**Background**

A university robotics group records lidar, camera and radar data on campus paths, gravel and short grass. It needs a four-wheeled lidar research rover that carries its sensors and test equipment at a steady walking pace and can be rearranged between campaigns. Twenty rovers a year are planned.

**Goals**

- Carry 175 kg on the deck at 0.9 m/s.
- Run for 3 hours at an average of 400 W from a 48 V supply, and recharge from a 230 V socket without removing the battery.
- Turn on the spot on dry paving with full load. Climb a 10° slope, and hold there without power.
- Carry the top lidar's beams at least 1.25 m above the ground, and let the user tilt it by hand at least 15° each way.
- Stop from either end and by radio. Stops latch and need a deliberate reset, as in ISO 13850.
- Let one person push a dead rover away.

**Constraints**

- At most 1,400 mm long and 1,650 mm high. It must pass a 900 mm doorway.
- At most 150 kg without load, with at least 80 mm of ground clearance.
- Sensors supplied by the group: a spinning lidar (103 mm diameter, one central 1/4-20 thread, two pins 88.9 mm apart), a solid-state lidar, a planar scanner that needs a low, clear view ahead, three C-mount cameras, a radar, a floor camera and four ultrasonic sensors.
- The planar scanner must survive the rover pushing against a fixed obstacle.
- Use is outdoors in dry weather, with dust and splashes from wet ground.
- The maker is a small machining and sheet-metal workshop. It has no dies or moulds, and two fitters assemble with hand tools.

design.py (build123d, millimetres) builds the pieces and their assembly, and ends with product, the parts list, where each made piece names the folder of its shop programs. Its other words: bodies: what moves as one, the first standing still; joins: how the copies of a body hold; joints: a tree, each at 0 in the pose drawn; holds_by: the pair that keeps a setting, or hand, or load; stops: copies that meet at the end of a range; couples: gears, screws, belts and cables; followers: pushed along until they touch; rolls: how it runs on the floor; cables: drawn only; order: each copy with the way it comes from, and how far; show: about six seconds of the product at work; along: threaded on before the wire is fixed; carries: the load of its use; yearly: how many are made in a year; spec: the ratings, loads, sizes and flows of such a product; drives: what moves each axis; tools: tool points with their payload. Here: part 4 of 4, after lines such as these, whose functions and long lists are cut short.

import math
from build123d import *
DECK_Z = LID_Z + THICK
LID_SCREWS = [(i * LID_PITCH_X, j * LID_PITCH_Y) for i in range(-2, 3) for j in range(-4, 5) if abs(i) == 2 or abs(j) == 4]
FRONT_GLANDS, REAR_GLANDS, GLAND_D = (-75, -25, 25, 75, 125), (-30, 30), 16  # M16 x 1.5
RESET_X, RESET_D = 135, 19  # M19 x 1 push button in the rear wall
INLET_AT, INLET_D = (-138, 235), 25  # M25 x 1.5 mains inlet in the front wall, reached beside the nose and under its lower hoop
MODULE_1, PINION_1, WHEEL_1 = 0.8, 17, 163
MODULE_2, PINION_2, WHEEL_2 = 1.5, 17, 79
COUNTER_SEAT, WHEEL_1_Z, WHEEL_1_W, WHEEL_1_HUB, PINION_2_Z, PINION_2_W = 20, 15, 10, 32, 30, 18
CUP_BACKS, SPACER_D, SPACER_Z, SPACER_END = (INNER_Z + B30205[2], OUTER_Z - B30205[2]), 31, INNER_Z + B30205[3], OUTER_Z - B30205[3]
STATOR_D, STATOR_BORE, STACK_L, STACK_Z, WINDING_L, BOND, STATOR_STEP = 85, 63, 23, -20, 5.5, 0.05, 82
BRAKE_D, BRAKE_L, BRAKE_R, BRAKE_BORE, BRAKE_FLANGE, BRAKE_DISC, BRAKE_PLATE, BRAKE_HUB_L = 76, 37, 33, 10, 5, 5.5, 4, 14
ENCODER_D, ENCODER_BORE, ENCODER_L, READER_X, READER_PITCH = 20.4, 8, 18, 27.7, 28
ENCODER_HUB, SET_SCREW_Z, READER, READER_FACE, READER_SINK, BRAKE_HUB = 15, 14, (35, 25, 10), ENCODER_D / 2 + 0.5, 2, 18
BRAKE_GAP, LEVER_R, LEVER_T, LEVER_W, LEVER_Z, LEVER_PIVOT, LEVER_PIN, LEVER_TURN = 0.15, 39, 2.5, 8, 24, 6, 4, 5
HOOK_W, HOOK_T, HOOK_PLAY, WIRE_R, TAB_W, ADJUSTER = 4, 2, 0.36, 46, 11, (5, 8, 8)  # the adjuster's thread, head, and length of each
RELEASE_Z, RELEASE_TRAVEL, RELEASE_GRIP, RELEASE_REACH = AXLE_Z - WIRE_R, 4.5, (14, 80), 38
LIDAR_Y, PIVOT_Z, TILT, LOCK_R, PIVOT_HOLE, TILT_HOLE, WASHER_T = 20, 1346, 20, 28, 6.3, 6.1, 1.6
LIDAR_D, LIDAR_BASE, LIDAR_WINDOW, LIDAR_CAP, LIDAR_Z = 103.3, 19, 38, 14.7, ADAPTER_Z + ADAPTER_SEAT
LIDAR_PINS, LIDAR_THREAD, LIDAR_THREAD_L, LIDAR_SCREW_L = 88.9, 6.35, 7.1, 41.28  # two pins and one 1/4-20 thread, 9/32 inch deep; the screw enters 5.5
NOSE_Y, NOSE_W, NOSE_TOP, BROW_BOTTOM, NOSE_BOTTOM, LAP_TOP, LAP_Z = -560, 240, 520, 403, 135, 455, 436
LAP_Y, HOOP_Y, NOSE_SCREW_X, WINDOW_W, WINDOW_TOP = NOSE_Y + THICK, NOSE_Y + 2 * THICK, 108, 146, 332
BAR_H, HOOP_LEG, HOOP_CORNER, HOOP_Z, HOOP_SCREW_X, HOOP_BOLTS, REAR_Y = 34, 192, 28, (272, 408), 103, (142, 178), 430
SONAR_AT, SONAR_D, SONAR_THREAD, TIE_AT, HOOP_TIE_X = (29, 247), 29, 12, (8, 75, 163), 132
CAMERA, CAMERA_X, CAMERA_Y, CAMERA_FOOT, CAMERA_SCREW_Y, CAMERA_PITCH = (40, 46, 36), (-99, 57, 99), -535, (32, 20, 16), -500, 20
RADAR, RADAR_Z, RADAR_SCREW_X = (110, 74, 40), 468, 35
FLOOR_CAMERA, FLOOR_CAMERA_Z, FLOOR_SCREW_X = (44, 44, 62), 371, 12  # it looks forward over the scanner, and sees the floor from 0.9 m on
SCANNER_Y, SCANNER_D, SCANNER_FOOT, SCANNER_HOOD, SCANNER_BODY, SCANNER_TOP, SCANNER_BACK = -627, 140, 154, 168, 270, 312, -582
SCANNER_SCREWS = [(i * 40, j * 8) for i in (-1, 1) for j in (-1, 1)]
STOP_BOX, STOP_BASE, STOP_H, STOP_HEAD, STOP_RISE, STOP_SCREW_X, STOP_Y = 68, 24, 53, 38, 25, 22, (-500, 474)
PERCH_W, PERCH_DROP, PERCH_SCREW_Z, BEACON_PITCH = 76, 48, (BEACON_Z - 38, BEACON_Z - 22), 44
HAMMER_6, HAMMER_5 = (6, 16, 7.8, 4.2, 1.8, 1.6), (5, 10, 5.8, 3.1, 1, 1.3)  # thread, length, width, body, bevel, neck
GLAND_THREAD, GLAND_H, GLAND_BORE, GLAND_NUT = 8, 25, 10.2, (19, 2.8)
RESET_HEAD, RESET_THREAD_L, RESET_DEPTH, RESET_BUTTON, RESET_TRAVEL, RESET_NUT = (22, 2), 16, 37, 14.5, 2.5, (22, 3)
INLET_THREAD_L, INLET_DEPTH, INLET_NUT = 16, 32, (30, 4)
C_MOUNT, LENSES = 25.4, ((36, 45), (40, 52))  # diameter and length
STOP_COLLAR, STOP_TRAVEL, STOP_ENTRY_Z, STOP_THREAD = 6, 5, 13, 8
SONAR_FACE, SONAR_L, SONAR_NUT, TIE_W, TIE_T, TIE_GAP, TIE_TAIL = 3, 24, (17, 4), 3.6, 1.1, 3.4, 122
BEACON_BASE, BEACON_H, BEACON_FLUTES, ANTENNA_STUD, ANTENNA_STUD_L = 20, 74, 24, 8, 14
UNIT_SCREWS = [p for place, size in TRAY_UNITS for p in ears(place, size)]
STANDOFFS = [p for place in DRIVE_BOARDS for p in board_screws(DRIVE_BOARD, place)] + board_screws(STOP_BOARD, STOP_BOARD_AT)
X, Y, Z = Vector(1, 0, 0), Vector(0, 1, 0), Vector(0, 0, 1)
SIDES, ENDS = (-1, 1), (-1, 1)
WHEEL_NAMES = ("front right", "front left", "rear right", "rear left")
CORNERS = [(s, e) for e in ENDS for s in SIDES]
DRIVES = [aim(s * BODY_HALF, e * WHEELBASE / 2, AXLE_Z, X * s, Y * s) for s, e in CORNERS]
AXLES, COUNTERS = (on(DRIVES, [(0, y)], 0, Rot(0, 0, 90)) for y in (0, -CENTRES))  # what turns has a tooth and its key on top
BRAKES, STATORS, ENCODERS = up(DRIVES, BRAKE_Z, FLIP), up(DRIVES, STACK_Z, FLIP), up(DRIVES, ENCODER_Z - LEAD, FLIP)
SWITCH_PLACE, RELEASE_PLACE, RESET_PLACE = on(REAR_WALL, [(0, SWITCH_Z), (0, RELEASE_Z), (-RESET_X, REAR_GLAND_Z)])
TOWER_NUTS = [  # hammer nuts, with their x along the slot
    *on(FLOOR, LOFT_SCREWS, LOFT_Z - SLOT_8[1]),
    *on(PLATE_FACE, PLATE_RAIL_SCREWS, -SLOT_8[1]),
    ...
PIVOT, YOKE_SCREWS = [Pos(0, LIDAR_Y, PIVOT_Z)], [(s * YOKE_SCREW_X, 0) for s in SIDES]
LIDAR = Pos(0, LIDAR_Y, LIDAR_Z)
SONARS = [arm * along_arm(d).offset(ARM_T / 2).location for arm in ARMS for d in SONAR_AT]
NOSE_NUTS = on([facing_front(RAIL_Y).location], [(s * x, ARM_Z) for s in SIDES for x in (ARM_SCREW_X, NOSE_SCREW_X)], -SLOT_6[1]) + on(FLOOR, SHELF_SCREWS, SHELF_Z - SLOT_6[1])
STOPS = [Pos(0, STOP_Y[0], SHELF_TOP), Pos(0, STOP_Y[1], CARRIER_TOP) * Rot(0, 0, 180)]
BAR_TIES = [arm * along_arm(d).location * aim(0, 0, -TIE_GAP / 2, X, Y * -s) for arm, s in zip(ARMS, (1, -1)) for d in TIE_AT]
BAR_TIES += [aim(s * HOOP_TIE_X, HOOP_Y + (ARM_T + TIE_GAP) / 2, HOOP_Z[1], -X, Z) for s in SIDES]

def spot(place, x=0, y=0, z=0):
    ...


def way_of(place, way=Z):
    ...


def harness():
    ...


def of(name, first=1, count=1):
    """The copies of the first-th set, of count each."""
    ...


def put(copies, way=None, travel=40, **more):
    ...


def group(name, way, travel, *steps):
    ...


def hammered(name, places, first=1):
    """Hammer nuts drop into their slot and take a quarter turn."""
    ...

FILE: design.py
def drive_steps(n):
    out = Vector(way_of(DRIVES[n - 1]))
    one = lambda *names: [f"{name}-{n}" for name in names]
    rings = lambda name: one(f"{name} inner", f"{name} outer")
    cones, cups, clips = (of(name, n, 2) for name in ("Wheel bearing inner", "Wheel bearing outer", "Bore circlip"))
    rotor = group(
        f"rotor {n}", -out, 110,
        put(one("Motor shaft")), put(one("Rotor"), -out, 125), put(rings("Motor bearing"), out, 45), put(rings("Tail bearing"), -out, 80), put(one("Brake key"), Z, 10),
    )
    motor = group(
        f"motor {n}", -out, 40,
        put(one("Motor housing")), put(one("Stator", "Windings", "Hall board"), -out, 60), *rotor,
        put(one("Motor shield"), -out, 80), put(of("Shield screw", n, 2), -out, 80),
        put(one("Brake body", "Brake plate", "Brake lever", "Brake disc"), -out, 65), put(one("Encoder plate"), -out, 30), put(of("Brake screw", n, 3), -out, 75), put(one("Cable adjuster"), -out, 15),
        put(one("Encoder ring", "Encoder reader"), -out, 25), put(one("Encoder set screw"), way_of(DRIVES[n - 1], X), 10), put(of("Reader screw", n, 2), -out, 25),
    )
    counter = group(
        f"countershaft {n}", out, 45,
        put(one("Countershaft")), put(one("Counter key"), Z, 10), put(one("Counter gear"), -out, 35), put(one("Counter circlip"), -out, 15), put(rings("Counter bearing"), -out, 15),
    )
    shaft = group(
        f"wheel shaft {n}", -out, 150,
        put(one("Wheel shaft")), put([cones[0]], out, 140), put(one("Bearing spacer"), out, 125), put(one("Gear key"), Z, 10),
    )
    housing = group(
        f"bearing housing {n}", out, 45,
        put(one("Bearing housing")), put([clips[0]], -out, 30), put([clips[1]], out, 30), put([cups[0]], -out, 30), put([cups[1]], out, 30), *shaft,
        put([cones[1]], out, 100), put(one("Seal runner"), out, 90), put(one("Shaft seal"), out, 80), put(one("Housing O-ring"), -out, 40),
    )
    cover = group(
        f"output {n}", out, 45,
        put(one("Gear cover")), put(one("Needle bearing"), out, 20), put(one("Grease screw"), out, 15), *housing, put(of("Housing screw", n, 6), out, 30),
        put(one("Output gear"), -out, 40), put(one("Output circlip"), -out, 10),
    )
    return [
        *group(
            f"drive {n}", out, 140,
            put(one("Gear case")), put(of("Dowel", n, 2), out, 15), *counter, *cover, put(of("Cover screw", n, 4), out, 40),
            *motor, put(of("Motor screw", n, 4), -out, 90), put(one("Case O-ring"), -out, 140),
        ),
        put(of("Drive screw", n, 6), out, 75),
    ]


def wheel_steps(n):
    out, one = Vector(way_of(DRIVES[n - 1])), lambda *names: [f"{name}-{n}" for name in names]
    return [
        put(one("Hub key"), Z, 10),
        *group(f"hub {n}", out, 70, put(one("Hub")), put(of("Wheel stud", n, 4), -out, 45)),
        put(one("Hub washer"), out, 35), put(one("Hub nut"), out, 30), put(one("Rim", "Tyre"), out, 140), put(of("Wheel nut", n, 4), out, 80),
    ]


def order():
    # Aluminium housings are warmed to 80 C to take their bearings, and the gears are packed with grease; the steps can't say so
    # Screws without a lock nut get thread locker, which also seals those in the tub's walls and lid; it isn't listed
    stop_steps = lambda n: [put([f"Stop {part}-{n}" for part in ("base", "lid", "button")], Z), put(of("Stop screw", n, 2), -Z, 15), put([f"Stop gland-{n}"], Y * (3 - 2 * n), 15)]
    rail_steps = lambda name, n, first, way: group(f"{name.lower()} {n}", Z, 420, put([f"{name}-{n}"]), put([f"Core screw-{first + 2 * n - 2}"], way, 25), put([f"Core screw-{first + 2 * n - 1}"], -way, 25))
    rails = lambda *numbers: [step for n in numbers for step in rail_steps("Cross rail", n, 1, X) + rail_steps("Side rail", n, 9, Y)]
    return [
        put(["Floor pan-1"]), put(of("Wall nut", 1, 2) + of("Brace nut", 1, 2), Y, 10), put(of("Wall nut", 2, 2) + of("Wall nut", 3, 2), -Y, 10),
        put(["Side plate-1"], -X), put(["Side plate-2"], X),
        *[step for n in (1, 2) for step in group(f"bulkhead {n}", Z, 280, put([f"Bulkhead-{n}"]), put(of("Tray nut", n, 2), -Z, 10))],
        put(["Deck frame-1"], Z), put([*of("Battery stud", 1, 4), *of("Floor stud", 1, 4), *of("Earth stud", 1, 2)], -Z, 25), put(of("Blanking screw", 1, 2), -X, 15),
        *[put([f"Bulkhead grommet-{n}"], path=[[0, 60 * e, 0], [-60 * s, 0, 0], [0, 0, 270]]) for n, (s, e) in enumerate(CORNERS, 1)],
        put(["Charger-1"], Z, 290), put(["Brake chopper-1"], path=[[0, 0, 15], [0, 25, 0], [0, 0, 275]]), put(of("Floor nut", 1, 4), Z, 290), put(of("Earth lug", 1, 2), Z, 290), put(of("Earth nut", 1, 2), Z, 290),
        put(of("Tub gland", 1, 5), -Y, 15), put(of("Tub gland nut", 1, 5), path=[[0, 45, 0], [0, 0, 160]]), put(["Tub gland-6", "Tub gland-7"], Y, 15), put(["Tub gland nut-6", "Tub gland nut-7"], path=[[0, -45, 0], [0, 0, 90]]),
        put(["Mains inlet-1"], -Y, 50), put(["Inlet nut-1"], path=[[0, 45, 0], [40, 0, 0], [0, 0, 220]]),
        put(["Main switch-1", "Switch knob-1"], Y, 50), put(["Release case-1", "Release handle-1"], Y, 50), put(of("Panel screw", 1, 4), Y, 12),
        put(["Reset switch-1", "Reset button-1"], Y, 45), put(["Reset nut-1"], path=[[0, -45, 0], [-40, 0, 0], [0, 0, 90]]),
        put(["Nose hub-1"], -Y), put(of("Nose hub screw", 1, 2), -Y),
        put(["Battery tray-1"], Z, 290), put(["Battery pad-1"], Z, 290), put(["Battery-1"], Z, 290), put(of("Battery strap", 1, 2), Z, 290), put(of("Battery nut", 1, 4), Z, 290),
        *[step for n in (1, 2, 3, 4) for step in drive_steps(n)],
        *group(
            "electronics", Z, 110,
            put(["Electronics tray-1"]), put(of("Standoff", 1, len(STANDOFFS)) + of("Unit nut", 1, len(UNIT_SCREWS)), -Z, 15),
            put([*of("Drive board", 1, 4), "Stop board-1"], Z), put(of("Board screw", 1, len(STANDOFFS)), Z, 15),
            put([*[f"{name}-1" for name in ("Computer", "Network switch", "Inertial sensor", "Radio receiver", "Fuse block", "Branch fuses", "Safety relay", "Sensor converter", "Computer converter")], *of("Contactor", 1, 2)], Z, 60),
            put(of("Unit screw", 1, len(UNIT_SCREWS)), Z, 60),
        ),
        put(of("Tray screw", 1, 4), Z, 110), put(["Lid gasket-1"], Z), put(of("Lid spacer", 1, len(LID_SCREWS)), Z, 10),
        *group("lid", Z, 40, put(["Deck lid-1"]), put(["Earth stud-3"], Z, 25), put(["Earth lug-3"], -Z, 20), put(["Earth nut-3"], -Z, 20)), put(of("Lid screw", 1, len(LID_SCREWS)), Z, 15),
        *[
            step
            for n, (s, _) in enumerate(CORNERS, 1)
            for step in (
                put([f"Post spacer-{n}"], Z, 200), *group(f"post {n}", Z, 200, put([f"Post-{n}"]), put([f"Post cap-{n}"], -Z, 15)),
                put(of("Post washer", n, 2), X * s, 10), put(of("Post screw", n, 2), X * s, 60),
            )
        ],
        *rails(1, 2), *hammered("Tower nut", TOWER_NUTS[:4]),
        *group("tower shelf", Z, 400, put(["Tower shelf-1"]), put(of("Tower unit nut", 1, 4), -Z, 10), put(["Recorder-1", "Lidar interface-1"], Z), put(of("Tower unit screw", 1, 4), Z, 60)),
        put(of("Tower shelf screw", 1, 4), Z, 15), *rails(3, 4), *hammered("Tower nut", TOWER_NUTS[4:], 5),
        *group(
            "front plate", -Y, 40,
            put(["Front plate-1"]), put(["Label-1"], -Y), put(["Solid-state lidar-1", "Solid-state window-1"], -Y), put(of("Solid-state screw", 1, 4), -Y, 110), put(of("Solid-state nut", 1, 4), Y, 15),
        ),
        put(of("Front plate screw", 1, 8), -Y, 15),
        *group(
            "roof", Z, 30,
            put(["Roof-1"]), put(["Roof gland-1"], Z, 15), put(["Roof gland nut-1"], -Z, 10), put(["Lidar yoke-1"], Z), put(of("Yoke screw", 1, 2), Z, 100), put(of("Yoke nut", 1, 2), -Z, 15),
        ),
        put(of("Roof screw", 1, 8), Z, 15),
        *group(
            "lidar head", Z, 60,
            put(["Lidar plate-1"]), put(["Lidar cradle-1"], -Z), put(of("Cradle screw", 1, 2), -Z, 60), put(["Lidar adapter-1"], Z), put(of("Adapter screw", 1, 4), Z, 30),
            put([f"Lidar {part}-1" for part in ("base", "rotor", "window", "cap")], Z), put(["Lidar screw-1"], -Z, 90),
            *[put(of("Friction washer", n, 2), X * s, 10) for n, s in enumerate(SIDES, 1)],
        ),
        *[put(of(name, n, 2), X * s * way, travel) for name, way, travel in (("Tilt washer", 1, 15), ("Tilt screw", 1, 25), ("Tilt nut", -1, 14)) for n, s in enumerate(SIDES, 1)],
        *group(
            "beacon", X, 90,
            put(["Beacon bracket-1"]), put(["Beacon base-1", "Beacon dome-1"], Z), put(of("Beacon screw", 1, 2), -Z, 60), put(["Beacon mast-1"], -X, 20), put(of("Bracket screw", 1, 2), X, 20),
        ),
        put(of("Mast screw", 1, 2), X, 30),
        put(["Nose brace-1"], -Y), put(of("Brace screw", 1, 2), -Y, 15),
        *group(
            "nose", -Y, 200,
            put(["Nose plate-1"]), put(of("Hoop", 1, 2), Y), put(of("Carrier screw", 1, 4), -Y, 25), put(of("Carrier washer", 1, 4), Y, 15), put(of("Carrier nut", 1, 4), Y, 15),
            put([f"Scanner {part}-1" for part in ("body", "hood", "foot", "back")], -Y), put(of("Scanner screw", 1, 4), Y, 15),
            put(["Floor camera-1", "Floor camera window-1", "Floor camera outlet-1"], -Y, 160), put(of("Floor camera screw", 1, 2), Y, 15),
            *group(
                "brow", -Y, 3,
                put(["Nose rail-1"]), put(of("Nose nut", 1, len(NOSE_NUTS)), X, NOSE_W), put(of("Side arm", 1, 2), -Y), put(["Brow plate-1"], -Y), put(of("Arm screw", 1, 2) + of("Arm root screw", 1, 2), -Y, 20),
                put(["Radar-1"], -Y), put(of("Radar screw", 1, 2), Y, 15), put(["Nose shelf-1"], Z), put(of("Nose shelf screw", 1, 2), Z, 15),
                put(of("Camera foot", 1, 3), Z), put([*of("Stereo camera", 1, 2), "Colour camera-1"], Z), put(of("Camera screw", 1, 6), -Z, 30), put([*of("Stereo lens", 1, 2), "Colour lens-1"], -Y, 10),
                *stop_steps(1),
                *[put(of(name, n, 2), Vector(way_of(SONARS[2 * n - 1])) * way, 30) for name, way in (("Sonar", 1), ("Sonar nut", -1)) for n in (1, 2)],
            )[:1],
            put(["@brow"], Z, 70), put(of("Lap screw", 1, 2), -Y, 25), put(of("Lap nut", 1, 2), Y, 15),
        ),
        *group(
            "rear carrier", Y, 200,
            put(["Rear carrier-1"]), put(["Hoop-3"], -Y), put(of("Carrier washer", 3, 2), -Y, 15), put(of("Carrier bolt", 1, 2), -Y, 25), put(of("Carrier nut", 3, 2), Y, 15), *stop_steps(2),
            put(["Antenna angle-1"], -Y), put(of("Angle screw", 1, 2), -Y), put(of("Angle nut", 1, 2), Y, 15), put(["Antenna-1"], Z, 20), put(["Antenna nut-1"], -Z, 14),
        ),
        put(of("Hoop screw", 1, 6), -X, 15), put(of("Hoop screw", 2, 6), X, 15),
        put(of("Guard", 1, 2), -Y, 160), put(of("Guard screw", 1, 4), -Y, 30), put(of("Guard nut", 1, 4), Y, 20),
        put([*of("Bar tie", 1, len(BAR_TIES)), "Post tie-1", *of("Riser tie", 1, 2)], in_place="tied"),
        *[step for n in (1, 2, 3, 4) for step in wheel_steps(n)],
    ]


def made(folder, material, finish):
    return {"folder": folder, "material": material, "finish": finish}


def bought(name, finish=None, grams=None, *threads, **more):
    """Each thread is (male, d, pitch, from, to)."""
    listed = [{"male": male, "d": d, "pitch": pitch, "from": list(start), "to": list(end)} for male, d, pitch, start, end in threads]
    return {"bought": name, **{word: value for word, value in (("finish", finish), ("grams", grams), ("threads", listed)) if value}, **more}


def tapped(d, pitch, places, way, depth):
    return [(False, d, pitch, p, tuple(Vector(p) + way * depth)) for p in places]


SHEET, BAR, SECTION, GEAR_STEEL = "aluminium 5052-H32", "aluminium 6061-T6", "aluminium 6063-T6", "case-hardening steel 16MnCr5"
TUB_GREY, BARE, BLACK, BEIGE = "#b4b1a6 paint", "aluminium", "black plastic", "#cfc5a8 paint"
MOTOR = "frameless brushless motor kit 85 x 23, 48 V 400 W, 2.4 N m rated, 4.5 N m peak, with Hall sensors and winding thermistor"
BRAKE = "spring-applied brake 2 N m, 24 V 15 W, bore 10, 76 x 37, flange, with hand release"
RELEASE = "latching pull handle for four Bowden cables, with 1 NC contact, 24 V 3 A"
RESET = "sealed stainless push button M19, 1 NO contact, 24 V 5 A"
TAPER_BEARING = "tapered roller bearing ISO 355 30205, bore 25, outside 52, width 16.25"
FORWARD_CAMERA = "sealed machine camera with built-in lens, 44 degrees, 12 V 3 W"
ENCODER = "magnetic ring encoder for an 8 mm shaft, 8192 steps a turn, 3.3 V"
WHEEL = "knobby tubeless tyre 19 x 7-10 on a steel rim 10 x 5.5, 4 x 110"
SPINNING_LIDAR = "spinning lidar, 16 channels, 100 m, 12 V 8 W, with its motor"
FLASH_LIDAR = "solid-state lidar, 12 V 15 W"
PLANAR_SCANNER = "planar laser scanner, 270 degrees, 24 V 10 W"
STOP_STATION = "emergency stop station 68 x 68, latching, 2 NC contacts, 24 V 6 A"
MAIN_SWITCH = "battery isolator switch 100 A, 60 V DC, quarter turn with detents"
BEACON_LAMP = "LED beacon, amber, 24 V 3 W"
CAMERA_THREADS = [*tapped(3, 0.5, [(s * CAMERA_PITCH / 2, CAMERA_SCREW_Y - CAMERA_Y, -CAMERA[2] / 2) for s in SIDES], Z, 6), *tapped(C_MOUNT, 0.794, [(0, 0, 0)], Y, 6)]
LENS_THREAD = (True, C_MOUNT, 0.794, (0, 0, 0), (0, 0, -4))
STANDARD = {
    "ISO10642 M3x12": ["Lid screw"],
    "ISO10642 M5x10": ["Nose shelf screw"],
    "ISO10642 M5x16": ["Arm root screw"],
    "ISO10642 M6x20": ["Carrier screw"],
    "ISO4762 M3x6": ["Board screw"],
    "ISO4762 M3x12": ["Reader screw"],
    "ISO4762 M3x25": ["Camera screw"],
    "ISO4762 M4x8": ["Cradle screw"],
    "ISO4762 M4x10": ["Panel screw", "Nose hub screw", "Unit screw", "Tower unit screw", "Stop screw", "Beacon screw"],
    "ISO4762 M4x12": ["Angle screw"],
    "ISO4762 M4x16": ["Shield screw"],
    "ISO4762 M4x20": ["Adapter screw"],
    "ISO4762 M4x50": ["Brake screw"],
    "ISO4762 M5x10": ["Tray screw"],
    "ISO4762 M5x12": ["Radar screw", "Floor camera screw", "Scanner screw", "Brace screw"],
    "ISO4762 M5x16": ["Bracket screw", "Arm screw"],
    "ISO4762 M5x20": ["Lap screw"],
    "ISO4762 M5x25": ["Solid-state screw", "Guard screw"],
    "ISO4762 M5x35": ["Cover screw"],
    "ISO4762 M5x80": ["Motor screw"],
    "ISO4762 M6x8": ["Blanking screw"],
    "ISO4762 M6x10": ["Tower shelf screw", "Front plate screw", "Grease screw"],
    "ISO4762 M6x12": ["Roof screw", "Hoop screw"],
    "ISO4762 M6x16": ["Yoke screw"],
    "ISO4762 M6x20": ["Housing screw", "Carrier bolt", "Tilt screw"],
    "ISO4762 M6x25": ["Mast screw"],
    "ISO4762 M6x55": ["Post screw"],
    "ISO4762 M6x70": ["Drive screw"],
    "ISO4762 M10x25": ["Wheel stud"],
    "ISO7380 M8x20": ["Core screw"],
    "ISO4026 M3x4": ["Encoder set screw"],
    "ISO10511 M4": ["Angle nut", "Floor nut"],
    "ISO7040 M5": ["Solid-state nut", "Lap nut", "Guard nut"],
    "ISO7040 M6": ["Battery nut", "Yoke nut", "Carrier nut", "Tilt nut", "Earth nut"],
    "ISO7040 M20": ["Hub nut"],
    "ISO4035 M8": ["Antenna nut"],
    "ISO7089 M6": ["Tilt washer", "Carrier washer"],
    "ISO7089 M20": ["Hub washer"],
    "NYLON M6": ["Friction washer"],
    "ISO2338 5x16": ["Dowel"],
    "CLINCH M4": ["Wall nut", "Unit nut", "Tower unit nut"],
    "CLINCH M5": ["Tray nut", "Brace nut"],
    "STUD M4x12": ["Floor stud"],
    "STUD M6x20": ["Battery stud", "Earth stud"],
    "STANDOFF M3x12": ["Standoff"],
    "ORING 59x2": ["Housing O-ring"],
    "ORING 110x2": ["Case O-ring"],
    "BEARING 6002": ["Tail bearing inner", "Tail bearing outer", "Counter bearing inner", "Counter bearing outer"],
    "BEARING 6005": ["Motor bearing inner", "Motor bearing outer"],
}
BRIGHT = ("Blanking screw", "Front plate screw", "Roof screw", "Solid-state screw", "Yoke screw", "Tilt screw", "Cradle screw", "Hoop screw", "Lap screw", "Arm screw", "Guard screw", "Nose shelf screw", "Mast screw", "Bracket screw", "Angle screw", "Post screw", "Carrier screw", "Tilt nut")
WHEEL_PARTS = ("Wheel shaft", "Output gear", "Gear key", "Output circlip", "Bearing spacer", "Seal runner", "Hub", "Hub key", "Hub washer", "Hub nut", "Rim", "Tyre")
ROTOR_PARTS = ("Motor shaft", "Rotor", "Motor bearing inner", "Tail bearing inner", "Brake key", "Brake disc", "Encoder ring", "Encoder set screw")
COUNTER_PARTS = ("Countershaft", "Counter gear", "Counter key", "Counter circlip", "Counter bearing inner")
DRIVE_JOINS = (
    ("Stator", "Motor housing", "glue"), ("Rotor", "Motor shaft", "glue"),
    ("Motor bearing inner", "Motor shaft", "press"), ("Motor bearing outer", "Motor housing", "press"),
    ("Tail bearing inner", "Motor shaft", "press"), ("Tail bearing outer", "Motor shield", "press"),
    ("Counter bearing inner", "Countershaft", "press"), ("Counter bearing outer", "Gear case", "press"), ("Needle bearing", "Gear cover", "press"),
    ("Shaft seal", "Bearing housing", "press"), ("Post cap", "Post", "press"),
)
EACH_WHEEL = list(enumerate(WHEEL_NAMES, 1))

product = {
    "name": "Four-wheeled lidar research rover",
    "yearly": 20,
    "pieces": {
        "Floor pan": made("floor_pan", SHEET, TUB_GREY),
        "Side plate": made("side_plate", SHEET, TUB_GREY),
        "Bulkhead": made("bulkhead", SHEET, TUB_GREY),
        "Deck frame": made("deck_frame", SHEET, TUB_GREY),
        "Lid gasket": made("lid_gasket", "foam", "black foam"),
        "Deck lid": made("deck_lid", SHEET, TUB_GREY),
        "Battery tray": made("battery_tray", SHEET, BARE),
        "Battery pad": made("battery_pad", "foam", "black foam"),
        "Battery strap": made("battery_strap", SHEET, BARE),
        "Electronics tray": made("electronics_tray", SHEET, BARE),
        "Drive board": made("drive_board", "FR4", "green plastic"),
        "Stop board": made("stop_board", "FR4", "green plastic"),
        "Gear case": made("gear_case", BAR, "black anodised"),
        "Gear cover": made("gear_cover", BAR, "anodised aluminium"),
        "Motor housing": made("motor_housing", BAR, BARE),
        "Motor shield": made("motor_shield", BAR, BARE),
        "Motor shaft": made("motor_shaft", GEAR_STEEL, "steel"),
        "Encoder plate": made("encoder_plate", SHEET, BARE),
        "Countershaft": made("countershaft", GEAR_STEEL, "steel"),
        "Counter gear": made("counter_wheel", GEAR_STEEL, "steel"),
        "Output gear": made("output_wheel", GEAR_STEEL, "steel"),
        "Wheel shaft": made("wheel_shaft", "alloy steel 42CrMo4", "steel"),
        "Bearing spacer": made("bearing_spacer", "steel C45", "steel"),
        "Bearing housing": made("bearing_housing", BAR, "anodised aluminium"),
        "Hub": made("hub", "steel C45", "zinc steel"),
        "Post": made("post", SECTION, "anodised aluminium"),
        "Post spacer": made("post_spacer", BAR, BARE),
        "Cross rail": made("cross_rail", SECTION, "anodised aluminium"),
        "Side rail": made("side_rail", SECTION, "anodised aluminium"),
        "Tower shelf": made("tower_shelf", SHEET, BARE),
        "Front plate": made("front_plate", SHEET, BARE),
        "Roof": made("roof", SHEET, BARE),
        "Lidar yoke": made("lidar_yoke", "stainless steel 304", "stainless steel"),
        "Lidar cradle": made("lidar_cradle", "stainless steel 304", "stainless steel"),
        "Lidar plate": made("lidar_plate", SHEET, BARE),
        "Lidar adapter": made("lidar_adapter", "PETG", "#4fb0ae plastic"),
        "Hoop": made("hoop", SHEET, BARE),
        "Nose plate": made("nose_plate", SHEET, BARE),
        "Brow plate": made("brow_plate", SHEET, BARE),
        "Side arm": made("side_arm", BAR, BARE),
        "Nose rail": made("nose_rail", SECTION, "anodised aluminium"),
        "Nose shelf": made("nose_shelf", SHEET, BARE),
        "Camera foot": made("camera_foot", BAR, BARE),
        "Guard": made("guard", SHEET, BARE),
        "Nose brace": made("nose_brace", SHEET, BARE),
        "Rear carrier": made("rear_carrier", SHEET, BARE),
        "Antenna angle": made("antenna_angle", SHEET, BARE),
        "Beacon mast": made("beacon_mast", BAR, BARE),
        "Beacon bracket": made("beacon_bracket", SHEET, BARE),
        **{name: bought(size, "stainless steel" if name in BRIGHT else None) for size, names in STANDARD.items() for name in names},
        **{name: bought("GLAND M16", BLACK) for name in ("Tub gland", "Roof gland", "Stop gland")},
        **{name: bought("hex lock nut M16x1.5, 19 across flats, 2.8 high", "brass", 3, *tapped(GLAND_D, 1.5, [(0, 0, 0)], Z, GLAND_NUT[1])) for name in ("Tub gland nut", "Roof gland nut")},
        **{name: bought("parallel key DIN6885 A 8 x 7 x 28, steel C45", "steel", 11.5) for name in ("Gear key", "Hub key")},
        "Counter key": bought("parallel key DIN6885 A 6 x 6 x 14, steel C45", "steel", 3.6),
        "Brake key": bought("parallel key DIN6885 A 3 x 3 x 10, steel C45", "steel", 0.7),
        "Counter circlip": bought("shaft circlip DIN 471 20 x 1.2, groove 19 x 1.3", "blackened steel", 1.3, material="spring steel", flexible=True),
        "Output circlip": bought("shaft circlip DIN 471 25 x 1.2, groove 23.9 x 1.3", "blackened steel", 1.8, material="spring steel", flexible=True),
        "Bore circlip": bought("bore circlip DIN 472 52 x 2, groove 55 x 2.15", "blackened steel", 8.8, material="spring steel", flexible=True),
        "Wheel bearing inner": bought(TAPER_BEARING, "steel", 100),
        "Wheel bearing outer": bought(TAPER_BEARING, "steel", 50),
        "Needle bearing": bought("drawn cup needle bearing BK1512, 15 x 21 x 12, closed end", "steel", 13),
        "Seal runner": bought("hardened and ground inner ring IR 25 x 30 x 12", "steel", 20),
        "Shaft seal": bought("rotary shaft seal 30 x 52 x 7, type A, nbr", "black rubber", 14, material="rubber NBR"),
        "Wheel nut": bought("serrated flange nut M10, class 8, zinc plated, DIN 6923", "zinc steel", 11, *tapped(10, 1.5, [(0, 0, 0)], Z, 10)),
        "Tower nut": bought("spring-loaded hammer nut for profile 30, slot 8, M6, steel", "zinc steel", 3.6, *tapped(6, 1, [(0, 0, HAMMER_6[5])], -Z, HAMMER_6[5] + HAMMER_6[3])),
        "Nose nut": bought("hammer nut for profile 20, slot 6, M5, steel", "zinc steel", 1.1, *tapped(5, 0.8, [(0, 0, HAMMER_5[5])], -Z, HAMMER_5[5] + HAMMER_5[3])),
        "Lidar screw": bought("socket cap screw 1/4-20 x 1-5/8, stainless", "stainless steel", 12, (True, LIDAR_THREAD, 1.27, (0, 0, 0), (0, 0, -LIDAR_SCREW_L))),
        "Post washer": bought("thick washer DIN 7349 for M6, 6.4 x 17 x 3, steel", "zinc steel", 4.6),
        "Bulkhead grommet": bought("push-in rubber grommet for a 12 mm hole, 12 x 8, 3 mm panel", "black rubber", 0.8, material="rubber", flexible=True),
        "Post cap": bought("end cap for profile 30 x 30", BLACK, 3, material="PA6"),
        "Bar tie": bought("cable tie 3.6 x 140, nylon, 180 N", "white plastic", 0.5, material="PA6", flexible=True),
        **{name: bought("cable tie 3.6 x 300, nylon, 180 N", BLACK, 1.3, material="PA6", flexible=True) for name in ("Post tie", "Riser tie")},
        "Label": bought("self-adhesive inventory label, blank", "white plastic", 6, material="PVC"),
        "Tyre": bought(WHEEL, "#30271d rubber", 3900, material="rubber"),
        "Rim": bought(WHEEL, "black paint", 2600, material="mild steel S235"),
        "Stator": bought(MOTOR, "steel", 291),
        "Windings": bought(MOTOR, "copper", 170),
        "Hall board": bought(MOTOR, "green plastic", 3.5),
        "Rotor": bought(MOTOR, "steel", 191),
        "Brake body": bought(BRAKE, "zinc steel", 638),
        "Brake plate": bought(BRAKE, "steel", 132),
        "Brake lever": bought(BRAKE, "zinc steel", 31),
        "Cable adjuster": bought("Bowden cable adjuster M5 x 8, brass", "brass", 3.5, (True, ADJUSTER[0], 0.8, (0, 0, 0), (0, 0, -ADJUSTER[2]))),
        "Release case": bought(RELEASE, BLACK, 110),
        "Release handle": bought(RELEASE, "#f0c419 plastic", 45),
        "Reset switch": bought(RESET, "stainless steel", 21.6, (True, RESET_D, 1, (0, 0, 0), (0, 0, -RESET_THREAD_L))),
        "Reset button": bought(RESET, "#2458b8 plastic", 3.6),
        "Reset nut": bought("thin nut M19x1, 22 across flats, 3 high", "brass", 4.2, *tapped(RESET_D, 1, [(0, 0, 0)], Z, RESET_NUT[1])),
        "Brake disc": bought(BRAKE, "dark grey plastic", 53),

        "Encoder ring": bought(ENCODER, "steel", 29, *tapped(3, 0.5, [(ENCODER_HUB / 2, 0, SET_SCREW_Z)], -X, (ENCODER_HUB - ENCODER_BORE) / 2)),
        "Encoder reader": bought(ENCODER, BLACK, 32),
        "Battery": bought("lithium iron phosphate battery 48 V 25 Ah, with protection circuit, thermistor, 80 A fuse and sunk handle", "#23324a plastic", 12000),
        "Main switch": bought(MAIN_SWITCH, BLACK, 120),
        "Switch knob": bought(MAIN_SWITCH, "#c0281e plastic", 15),
        "Charger": bought("potted, isolated battery charger, 230 V in, 56.8 V 4 A out, with mains fuse, thermal cut-out and drive-inhibit contact", "aluminium", 950),
        "Earth lug": bought("crimp ring terminal M6, 1.5 mm2, tinned copper", "zinc steel", 1.6, material="copper"),
        "Lid spacer": bought("spacer ring 3.2 x 6 x 2, stainless", "stainless steel", 0.3),
        "Brake chopper": bought("brake chopper with resistor and thermal cut-out, on at 58 V, 60 A peak, 6 A for 5 minutes", "aluminium", 700),
        "Fuse block": bought("fuse block with minus bar, 80 V: 70 A main, 5 x 25 A, 2 x 10 A", BLACK, 200),
        "Branch fuses": bought("blade fuse block with two buses and minus bar, 32 V: 10 A, 2 x 5 A, 3 A, 1 A", BLACK, 90),
        "Safety relay": bought("safety relay, two channels with cross-fault check, monitored reset, 3 force-guided contacts 6 A, 24 V 2 W", "#f0c419 plastic", 190),
        "Contactor": bought("DC contactor 100 A, 80 V, with mirror contact, coil 24 V 4 W", BLACK, 240),
        "Sensor converter": bought("DC-DC converter 48 V to 24 V, 8 A", "aluminium", 280),
        "Computer converter": bought("DC-DC converter 48 V to 12 V, 15 A", "aluminium", 280),
        "Computer": bought("fanless computer with CAN port, 12 V 40 W", "black anodised", 950),
        "Recorder": bought("fanless data recorder, 12 V 20 W", "black anodised", 950),
        "Network switch": bought("Ethernet switch, 12 V in, 71 W over Ethernet", "dark grey paint", 210),
        "Inertial sensor": bought("inertial sensor, USB, 5 V 0.5 W", "#d8741c paint", 45),
        "Radio receiver": bought("radio stop receiver, 2 contacts, 12 V 1 W", "grey plastic", 70),
        "Nose hub": bought("sealed sensor hub, 24 V, Ethernet, USB, CAN and sonar ports", "black paint", 380),
        "Lidar interface": bought("lidar interface box, powered over Ethernet, 12 V 5 A out", BLACK, 180),
        "Lidar base": bought(SPINNING_LIDAR, "aluminium", 380, *tapped(LIDAR_THREAD, 1.27, [(0, 0, 0)], Z, LIDAR_THREAD_L)),
        "Lidar rotor": bought(SPINNING_LIDAR, BLACK, 260),
        "Lidar window": bought(SPINNING_LIDAR, "#0a1216 plastic", 50),
        "Lidar cap": bought(SPINNING_LIDAR, "aluminium", 140),
        "Solid-state lidar": bought(FLASH_LIDAR, "#2c2b2a paint", 1450),
        "Solid-state window": bought(FLASH_LIDAR, "#05070d plastic", 35),
        "Scanner body": bought(PLANAR_SCANNER, BEIGE, 600),
        "Scanner hood": bought(PLANAR_SCANNER, "#08080a plastic", 300),
        "Scanner foot": bought(PLANAR_SCANNER, BEIGE, 120),
        "Scanner back": bought(PLANAR_SCANNER, "black paint", 450, *tapped(5, 0.8, [(x, HOOP_Y - SCANNER_Y, z + HOOP_Z[0]) for x, z in SCANNER_SCREWS], -Y, 10)),
        "Stereo camera": bought("monochrome machine camera, C-mount, 12 V 3 W", "#e4e0d2 paint", 110, *CAMERA_THREADS),
        "Colour camera": bought("colour machine camera, C-mount, 12 V 3 W", "#8a2f2b paint", 110, *CAMERA_THREADS),
        "Floor camera": bought(FORWARD_CAMERA, "aluminium", 200, *tapped(5, 0.8, [(s * FLOOR_SCREW_X, 0, 0) for s in SIDES], Z, 10)),
        "Floor camera window": bought(FORWARD_CAMERA, "#5d6f86 plastic", 1),
        "Floor camera outlet": bought(FORWARD_CAMERA, BLACK, 25),
        "Stereo lens": bought("C-mount lens, 8 mm", "black anodised", 85, LENS_THREAD),
        "Colour lens": bought("C-mount lens, 12 mm", "black anodised", 110, LENS_THREAD),
        "Radar": bought("77 GHz radar, CAN, 12 V 5 W", "#33353a plastic", 330, *tapped(5, 0.8, [(s * RADAR_SCREW_X, 0, 0) for s in SIDES], Z, 10)),
        "Sonar": bought("ultrasonic sensor M12 with a 29 mm front, 24 V 0.5 W", BLACK, 10, (True, SONAR_THREAD, 1, (0, 0, 0), (0, 0, -SONAR_L))),
        "Sonar nut": bought("thin nut M12x1, nylon", BLACK, 0.6, *tapped(SONAR_THREAD, 1, [(0, 0, 0)], Z, SONAR_NUT[1])),
        "Stop base": bought(STOP_STATION, BLACK, 70, *tapped(4, 0.7, [(s * STOP_SCREW_X, 0, 0) for s in SIDES], Z, STOP_THREAD), *tapped(GLAND_D, 1.5, [(0, STOP_BOX / 2, STOP_ENTRY_Z)], -Y, GLAND_THREAD)),
        "Stop lid": bought(STOP_STATION, "#f0c419 plastic", 85),
        "Stop button": bought(STOP_STATION, "#d8392b plastic", 25),
        "Antenna": bought("rod antenna 868 MHz, M8 stud", "black rubber", 35, (True, ANTENNA_STUD, 1.25, (0, 0, 0), (0, 0, -ANTENNA_STUD_L))),
        "Beacon base": bought(BEACON_LAMP, BLACK, 80, *tapped(4, 0.7, [(0, s * BEACON_PITCH / 2, 0) for s in SIDES], Z, 10)),
        "Beacon dome": bought(BEACON_LAMP, "#e8741a plastic", 45),
        "Mains inlet": bought("sealed mains inlet M25x1.5 with cap, two poles and earth, 230 V 10 A, with detachable cord and CEE 7/7 plug", BLACK, 40, (True, INLET_D, 1.5, (0, 0, 0), (0, 0, -INLET_THREAD_L))),
        "Inlet nut": bought("thin nut M25x1.5, 30 across flats, 4 high", "brass", 10, *tapped(INLET_D, 1.5, [(0, 0, 0)], Z, INLET_NUT[1])),
    },
    "bodies": {
        "chassis": ["Floor pan-1"],
        **{f"{name} wheel": [f"{part}-{n}" for part in WHEEL_PARTS] + of("Wheel bearing inner", n, 2) + of("Wheel stud", n, 4) + of("Wheel nut", n, 4) for n, name in EACH_WHEEL},
        **{f"{name} countershaft": [f"{part}-{n}" for part in COUNTER_PARTS] for n, name in EACH_WHEEL},
        **{f"{name} motor": [f"{part}-{n}" for part in ROTOR_PARTS] for n, name in EACH_WHEEL},
        **{f"{name} brake {part}": [f"Brake {part}-{n}"] for n, name in EACH_WHEEL for part in ("lever", "plate")},
        "lidar head": [
            *[f"Lidar {part}-1" for part in ("cradle", "plate", "adapter", "screw", "base", "window", "cap")],
            *of("Cradle screw", 1, 2), *of("Adapter screw", 1, 4), *of("Tilt screw", 1, 4), *of("Tilt nut", 1, 4), *of("Tilt washer", 1, 4), *of("Friction washer", 1, 4),
        ],
        "lidar rotor": ["Lidar rotor-1"],
        "front stop": ["Stop button-1"],
        "rear stop": ["Stop button-2"],
        "switch knob": ["Switch knob-1"],
        "brake release": ["Release handle-1"],
        "reset": ["Reset button-1"],
    },
    "joins": [  # case and cover meet on flange sealant, and the post caps grip by ribs on their pins; neither is drawn
        *[[side, other, "weld"] for side in of("Side plate", 1, 2) for other in ("Floor pan-1", "Bulkhead-1", "Bulkhead-2", "Deck frame-1")],
        *[["Floor pan-1", other, "weld"] for other in ("Bulkhead-1", "Bulkhead-2", "Deck frame-1")],
        *[[clinched, "Floor pan-1", "press"] for clinched in (*of("Battery stud", 1, 4), *of("Floor stud", 1, 4), *of("Earth stud", 1, 2), *of("Wall nut", 1, 6), *of("Brace nut", 1, 2))],
        ["Earth stud-3", "Deck lid-1", "press"],
        *[[clinched, "Electronics tray-1", "press"] for clinched in of("Standoff", 1, len(STANDOFFS)) + of("Unit nut", 1, len(UNIT_SCREWS))],
        *[[clinched, "Tower shelf-1", "press"] for clinched in of("Tower unit nut", 1, 4)],
        *[[clinched, f"Bulkhead-{n}", "press"] for n in (1, 2) for clinched in of("Tray nut", n, 2)],
        *[[grommet, f"Bulkhead-{n}", "snap"] for n in (1, 2) for grommet in of("Bulkhead grommet", n, 2)],
        ["Lid gasket-1", "Deck frame-1", "glue"],
        ["Battery pad-1", "Battery tray-1", "glue"],
        ["Label-1", "Front plate-1", "glue"],
        *[[washer, "Lidar cradle-1", "glue"] for washer in of("Friction washer", 1, 4)],  # stuck on before the head goes into the yoke, whose ears spring apart for it
        *[[f"{a}-{n}", f"{b}-{n}", how] for n, _ in EACH_WHEEL for a, b, how in DRIVE_JOINS],
        *[[dowel, f"Gear case-{n}", "press"] for n, _ in EACH_WHEEL for dowel in of("Dowel", n, 2)],
        *[[cup, f"Bearing housing-{n}", "press"] for n, _ in EACH_WHEEL for cup in of("Wheel bearing outer", n, 2)],
        *[[of("Wheel bearing inner", n, 2)[0], f"Wheel shaft-{n}", "press"] for n, _ in EACH_WHEEL],  # the outer cone slides on, and the hub's nut clamps it
        *[[tie, bar, "tie"] for tie, bar in zip(of("Bar tie", 1, len(BAR_TIES)), ["Side arm-1"] * len(TIE_AT) + ["Side arm-2"] * len(TIE_AT) + ["Hoop-2"] * 2)],
        ["Post tie-1", "Post-2", "tie"],
        *[[tie, "Post-4", "tie"] for tie in of("Riser tie", 1, 2)],
    ],
    "joints": [
        *[
            {"name": f"{name} {part}", "type": "hinge", "on": "chassis", "moves": f"{name} {part}", "at": spot(frames[n - 1], 0, 0, z), "axis": [1, 0, 0]}
            for n, name in EACH_WHEEL
            for part, frames, z in (("wheel", DRIVES, CUP_BACKS[1]), ("countershaft", COUNTERS, PINION_2_Z), ("motor", DRIVES, STACK_Z))
        ],
        {"name": "lidar tilt", "type": "hinge", "on": "chassis", "moves": "lidar head", "at": spot(PIVOT[0]), "axis": [1, 0, 0], "range": [-TILT, TILT], "holds_by": ["Friction washer-2", "Lidar yoke-1"]},  # set by hand; all four friction washers hold it, one is named
        {"name": "lidar spin", "type": "hinge", "on": "lidar head", "moves": "lidar rotor", "at": spot(LIDAR, 0, 0, LIDAR_BASE), "axis": [0, 0, 1]},
        *[
            {"name": name, "type": "slide", "on": "chassis", "moves": name, "at": spot(STOPS[n - 1], 0, 0, STOP_H), "axis": [0, 0, -1], "range": [0, STOP_TRAVEL], "holds_by": [f"Stop button-{n}", f"Stop lid-{n}"]}
            for n, name in enumerate(("front stop", "rear stop"), 1)
        ],
        {"name": "main switch", "type": "hinge", "on": "chassis", "moves": "switch knob", "at": spot(SWITCH_PLACE), "axis": [0, 1, 0], "range": [0, 90], "holds_by": ["Switch knob-1", "Main switch-1"]},
        {"name": "reset", "type": "slide", "on": "chassis", "moves": "reset", "at": spot(RESET_PLACE), "axis": [0, -1, 0], "range": [0, RESET_TRAVEL], "holds_by": ["Reset button-1", "Reset switch-1"]},
        {"name": "brake release", "type": "slide", "on": "chassis", "moves": "brake release", "at": spot(RELEASE_PLACE), "axis": [0, 1, 0], "range": [0, RELEASE_TRAVEL], "holds_by": ["Release handle-1", "Release case-1"]},
        *[
            {"name": f"{name} brake {part}", "type": kind, "on": "chassis", "moves": f"{name} brake {part}", "at": spot(BRAKES[n - 1], *place), "axis": way_of(BRAKES[n - 1], axis), "range": [0, end]}
            for n, name in EACH_WHEEL
            for part, kind, place, axis, end in (("lever", "hinge", (0, -LEVER_PIVOT, LEVER_Z), X, LEVER_TURN), ("plate", "slide", (0, 0, BRAKE_FLANGE + BRAKE_DISC), Z, BRAKE_GAP))
        ],
    ],
    "stops": [
        *[{"joint": "lidar tilt", "at": s * TILT, "between": ["Tilt screw-2", "Lidar yoke-1"]} for s in SIDES],
        *[{"joint": name, "at": end, "between": [f"Stop button-{n}", f"Stop lid-{n}"]} for n, name in enumerate(("front stop", "rear stop"), 1) for end in (0, STOP_TRAVEL)],
        *[{"joint": "main switch", "at": end, "between": ["Switch knob-1", "Main switch-1"]} for end in (0, 90)],
        *[{"joint": "reset", "at": end, "between": ["Reset button-1", "Reset switch-1"]} for end in (0, RESET_TRAVEL)],
        *[{"joint": "brake release", "at": end, "between": ["Release handle-1", "Release case-1"]} for end in (0, RELEASE_TRAVEL)],
        *[{"joint": f"{name} brake plate", "at": end, "between": [f"Brake plate-{n}", f"Brake {part}-{n}"]} for n, name in EACH_WHEEL for end, part in ((0, "disc"), (BRAKE_GAP, "body"))],
    ],
    "couples": [
        *[{"follows": f"{name} countershaft", "drive": f"{name} wheel", "ratio": -WHEEL_2 / PINION_2, "between": [f"Countershaft-{n}", f"Output gear-{n}"]} for n, name in EACH_WHEEL],
        *[{"follows": f"{name} motor", "drive": f"{name} countershaft", "ratio": -WHEEL_1 / PINION_1, "between": [f"Motor shaft-{n}", f"Counter gear-{n}"]} for n, name in EACH_WHEEL],
        *[{"follows": f"{name} brake lever", "drive": "brake release", "ratio": LEVER_TURN / RELEASE_TRAVEL, "cable": True} for n, name in EACH_WHEEL],
    ],
    "followers": [{"joint": f"{name} brake plate", "between": [f"Brake plate-{n}", f"Brake lever-{n}"], "toward": -1} for n, name in EACH_WHEEL],  # the brake's springs lie inside its body
    # Each wheel: 2.4 N m at 1,600 rpm through 44.56 : 1, at 94 % efficiency; the rover runs 0.9 m/s. Fully laden, a wheel carries 760 N.
    # Turning on the spot then takes 95 N m at a tyre friction of 0.8 and 119 at 1.0, a slope of 10 degrees 32, and speeding up at 1 m/s2
    # another 19; the brake holds 89.
    # The drives cap the wheels' mean forward torque at 60 N m, and at 28 facing downhill, to spare the scanner's guards.
    "drives": [
        *[{"joint": f"{name} wheel", "by": [f"Stator-{n}", f"Rotor-{n}"], "rated": 100, "peak": 188, "speed": 215, "brake": True} for n, name in EACH_WHEEL],
        {"joint": "lidar spin", "by": ["Lidar base-1", "Lidar rotor-1"], "rated": 0.02, "peak": 0.05, "speed": 7200},
    ],
    "tools": [{"on": "Deck lid-1", "at": [0, 0, DECK_Z], "payload_kg": 175}],
    "rolls": {"along": [0, -1, 0], "wheels": [[f"{name} wheel", f"Tyre-{n}"] for n, name in EACH_WHEEL]},
    # Each cable is drawn as one jacket with all its cores inside, and without its plugs
    # Rails:
    #   230 V, 1.2 A, while parked: a detachable cord to the inlet in the front wall, then a three-core lead to the charger; its earth goes on to a bare stud in the tub,
    #   and a slack wire from a second stud earths the lid.
    #   48 V, 65 A peak: battery, main switch, fuse block; 10 mm2 leads. The charger feeds the battery's own charge port.
    #   48 V drive, 4 x 16 A peak: fuse block, contactors 1 and 2 in series, a 25 A fuse and a 2 x 2.5 mm2 cable to each drive board.
    #   The brake chopper hangs on the same bar, behind the contactors, and takes what a full or cut-off battery can't: 300 W laden down 10 degrees.
    #   24 V, 8 A: sensor converter; by the branch fuses to the stop board (5 A) and the nose hub (3 A).
    #   12 V, 15 A: computer converter; by the branch fuses to the computer (5 A), the network switch (10 A) and the radio receiver (1 A).
    #   Tower, 71 W over Ethernet: network switch to lidar interface, by the cable across the deck. Its 12 V, 5 A feed both lidars and the recorder, 43 W.
    # Loads and inputs:
    #   Each motor: the bridge on its drive board, by a 3 x 2.5 mm2 cable; its Hall sensors with the thermistor, and its encoder: two plugs on that board.
    #   Drive boards: a CAN chain from the computer, ended by a jumper on the last. Each brake, 0.63 A, and each contactor coil: a plug on the stop board.
    #   Stop buttons and radio stop: the safety relay's two channels, each through all three. It drops both contactors and all brakes, and stays off
    #   until the reset button is pressed and both contactors' mirror contacts say that they opened.
    #   The charger's contact, open on mains, and the release handle's, open when pulled, lie in the safety relay's supply.
    #   After a reset, contactor 1 closes and the stop board charges the link's 7,520 uF through 22 ohm; 1.3 s later it closes contactor 2.
    #   A further relay lifts the brakes only when the computer closes its contact, once the motors hold the rover.
    #   Beacon: a switched output of the stop board. Inertial sensor: the computer's USB. Antenna: the radio receiver.
    #   Cameras, radar, planar scanner and sonars: the nose hub. Both tower lidars and the recorder: the lidar interface.
    #   There is no fan: motors, converters and chopper give their heat to the tub.
    "cables": harness(),
    "order": order(),
    "show": [
        {"move": {"roll": 700, "lidar spin": 1080}, "seconds": 2},
        {"move": {"lidar tilt": TILT, "lidar spin": 1800}, "seconds": 1},
        {"move": {"lidar tilt": -TILT, "lidar spin": 2520}, "seconds": 1},
        {"move": {"roll": 0, "lidar tilt": 0, "lidar spin": 3600}, "seconds": 2},
        {"move": {"front stop": STOP_TRAVEL}, "seconds": 0.4},
        {"move": {"brake release": RELEASE_TRAVEL}, "seconds": 0.4},
    ],
    "carries": [{"on": ["Deck lid-1"], "newtons": 1720}],
    "spec": {
        "grams": 120000,
        "volts": 48,
        "watts": 400,
        "run_hours": 3,
        "loads": [{"joint": f"{name} wheel", "newton_metres": 188} for _, name in EACH_WHEEL],
    },
}
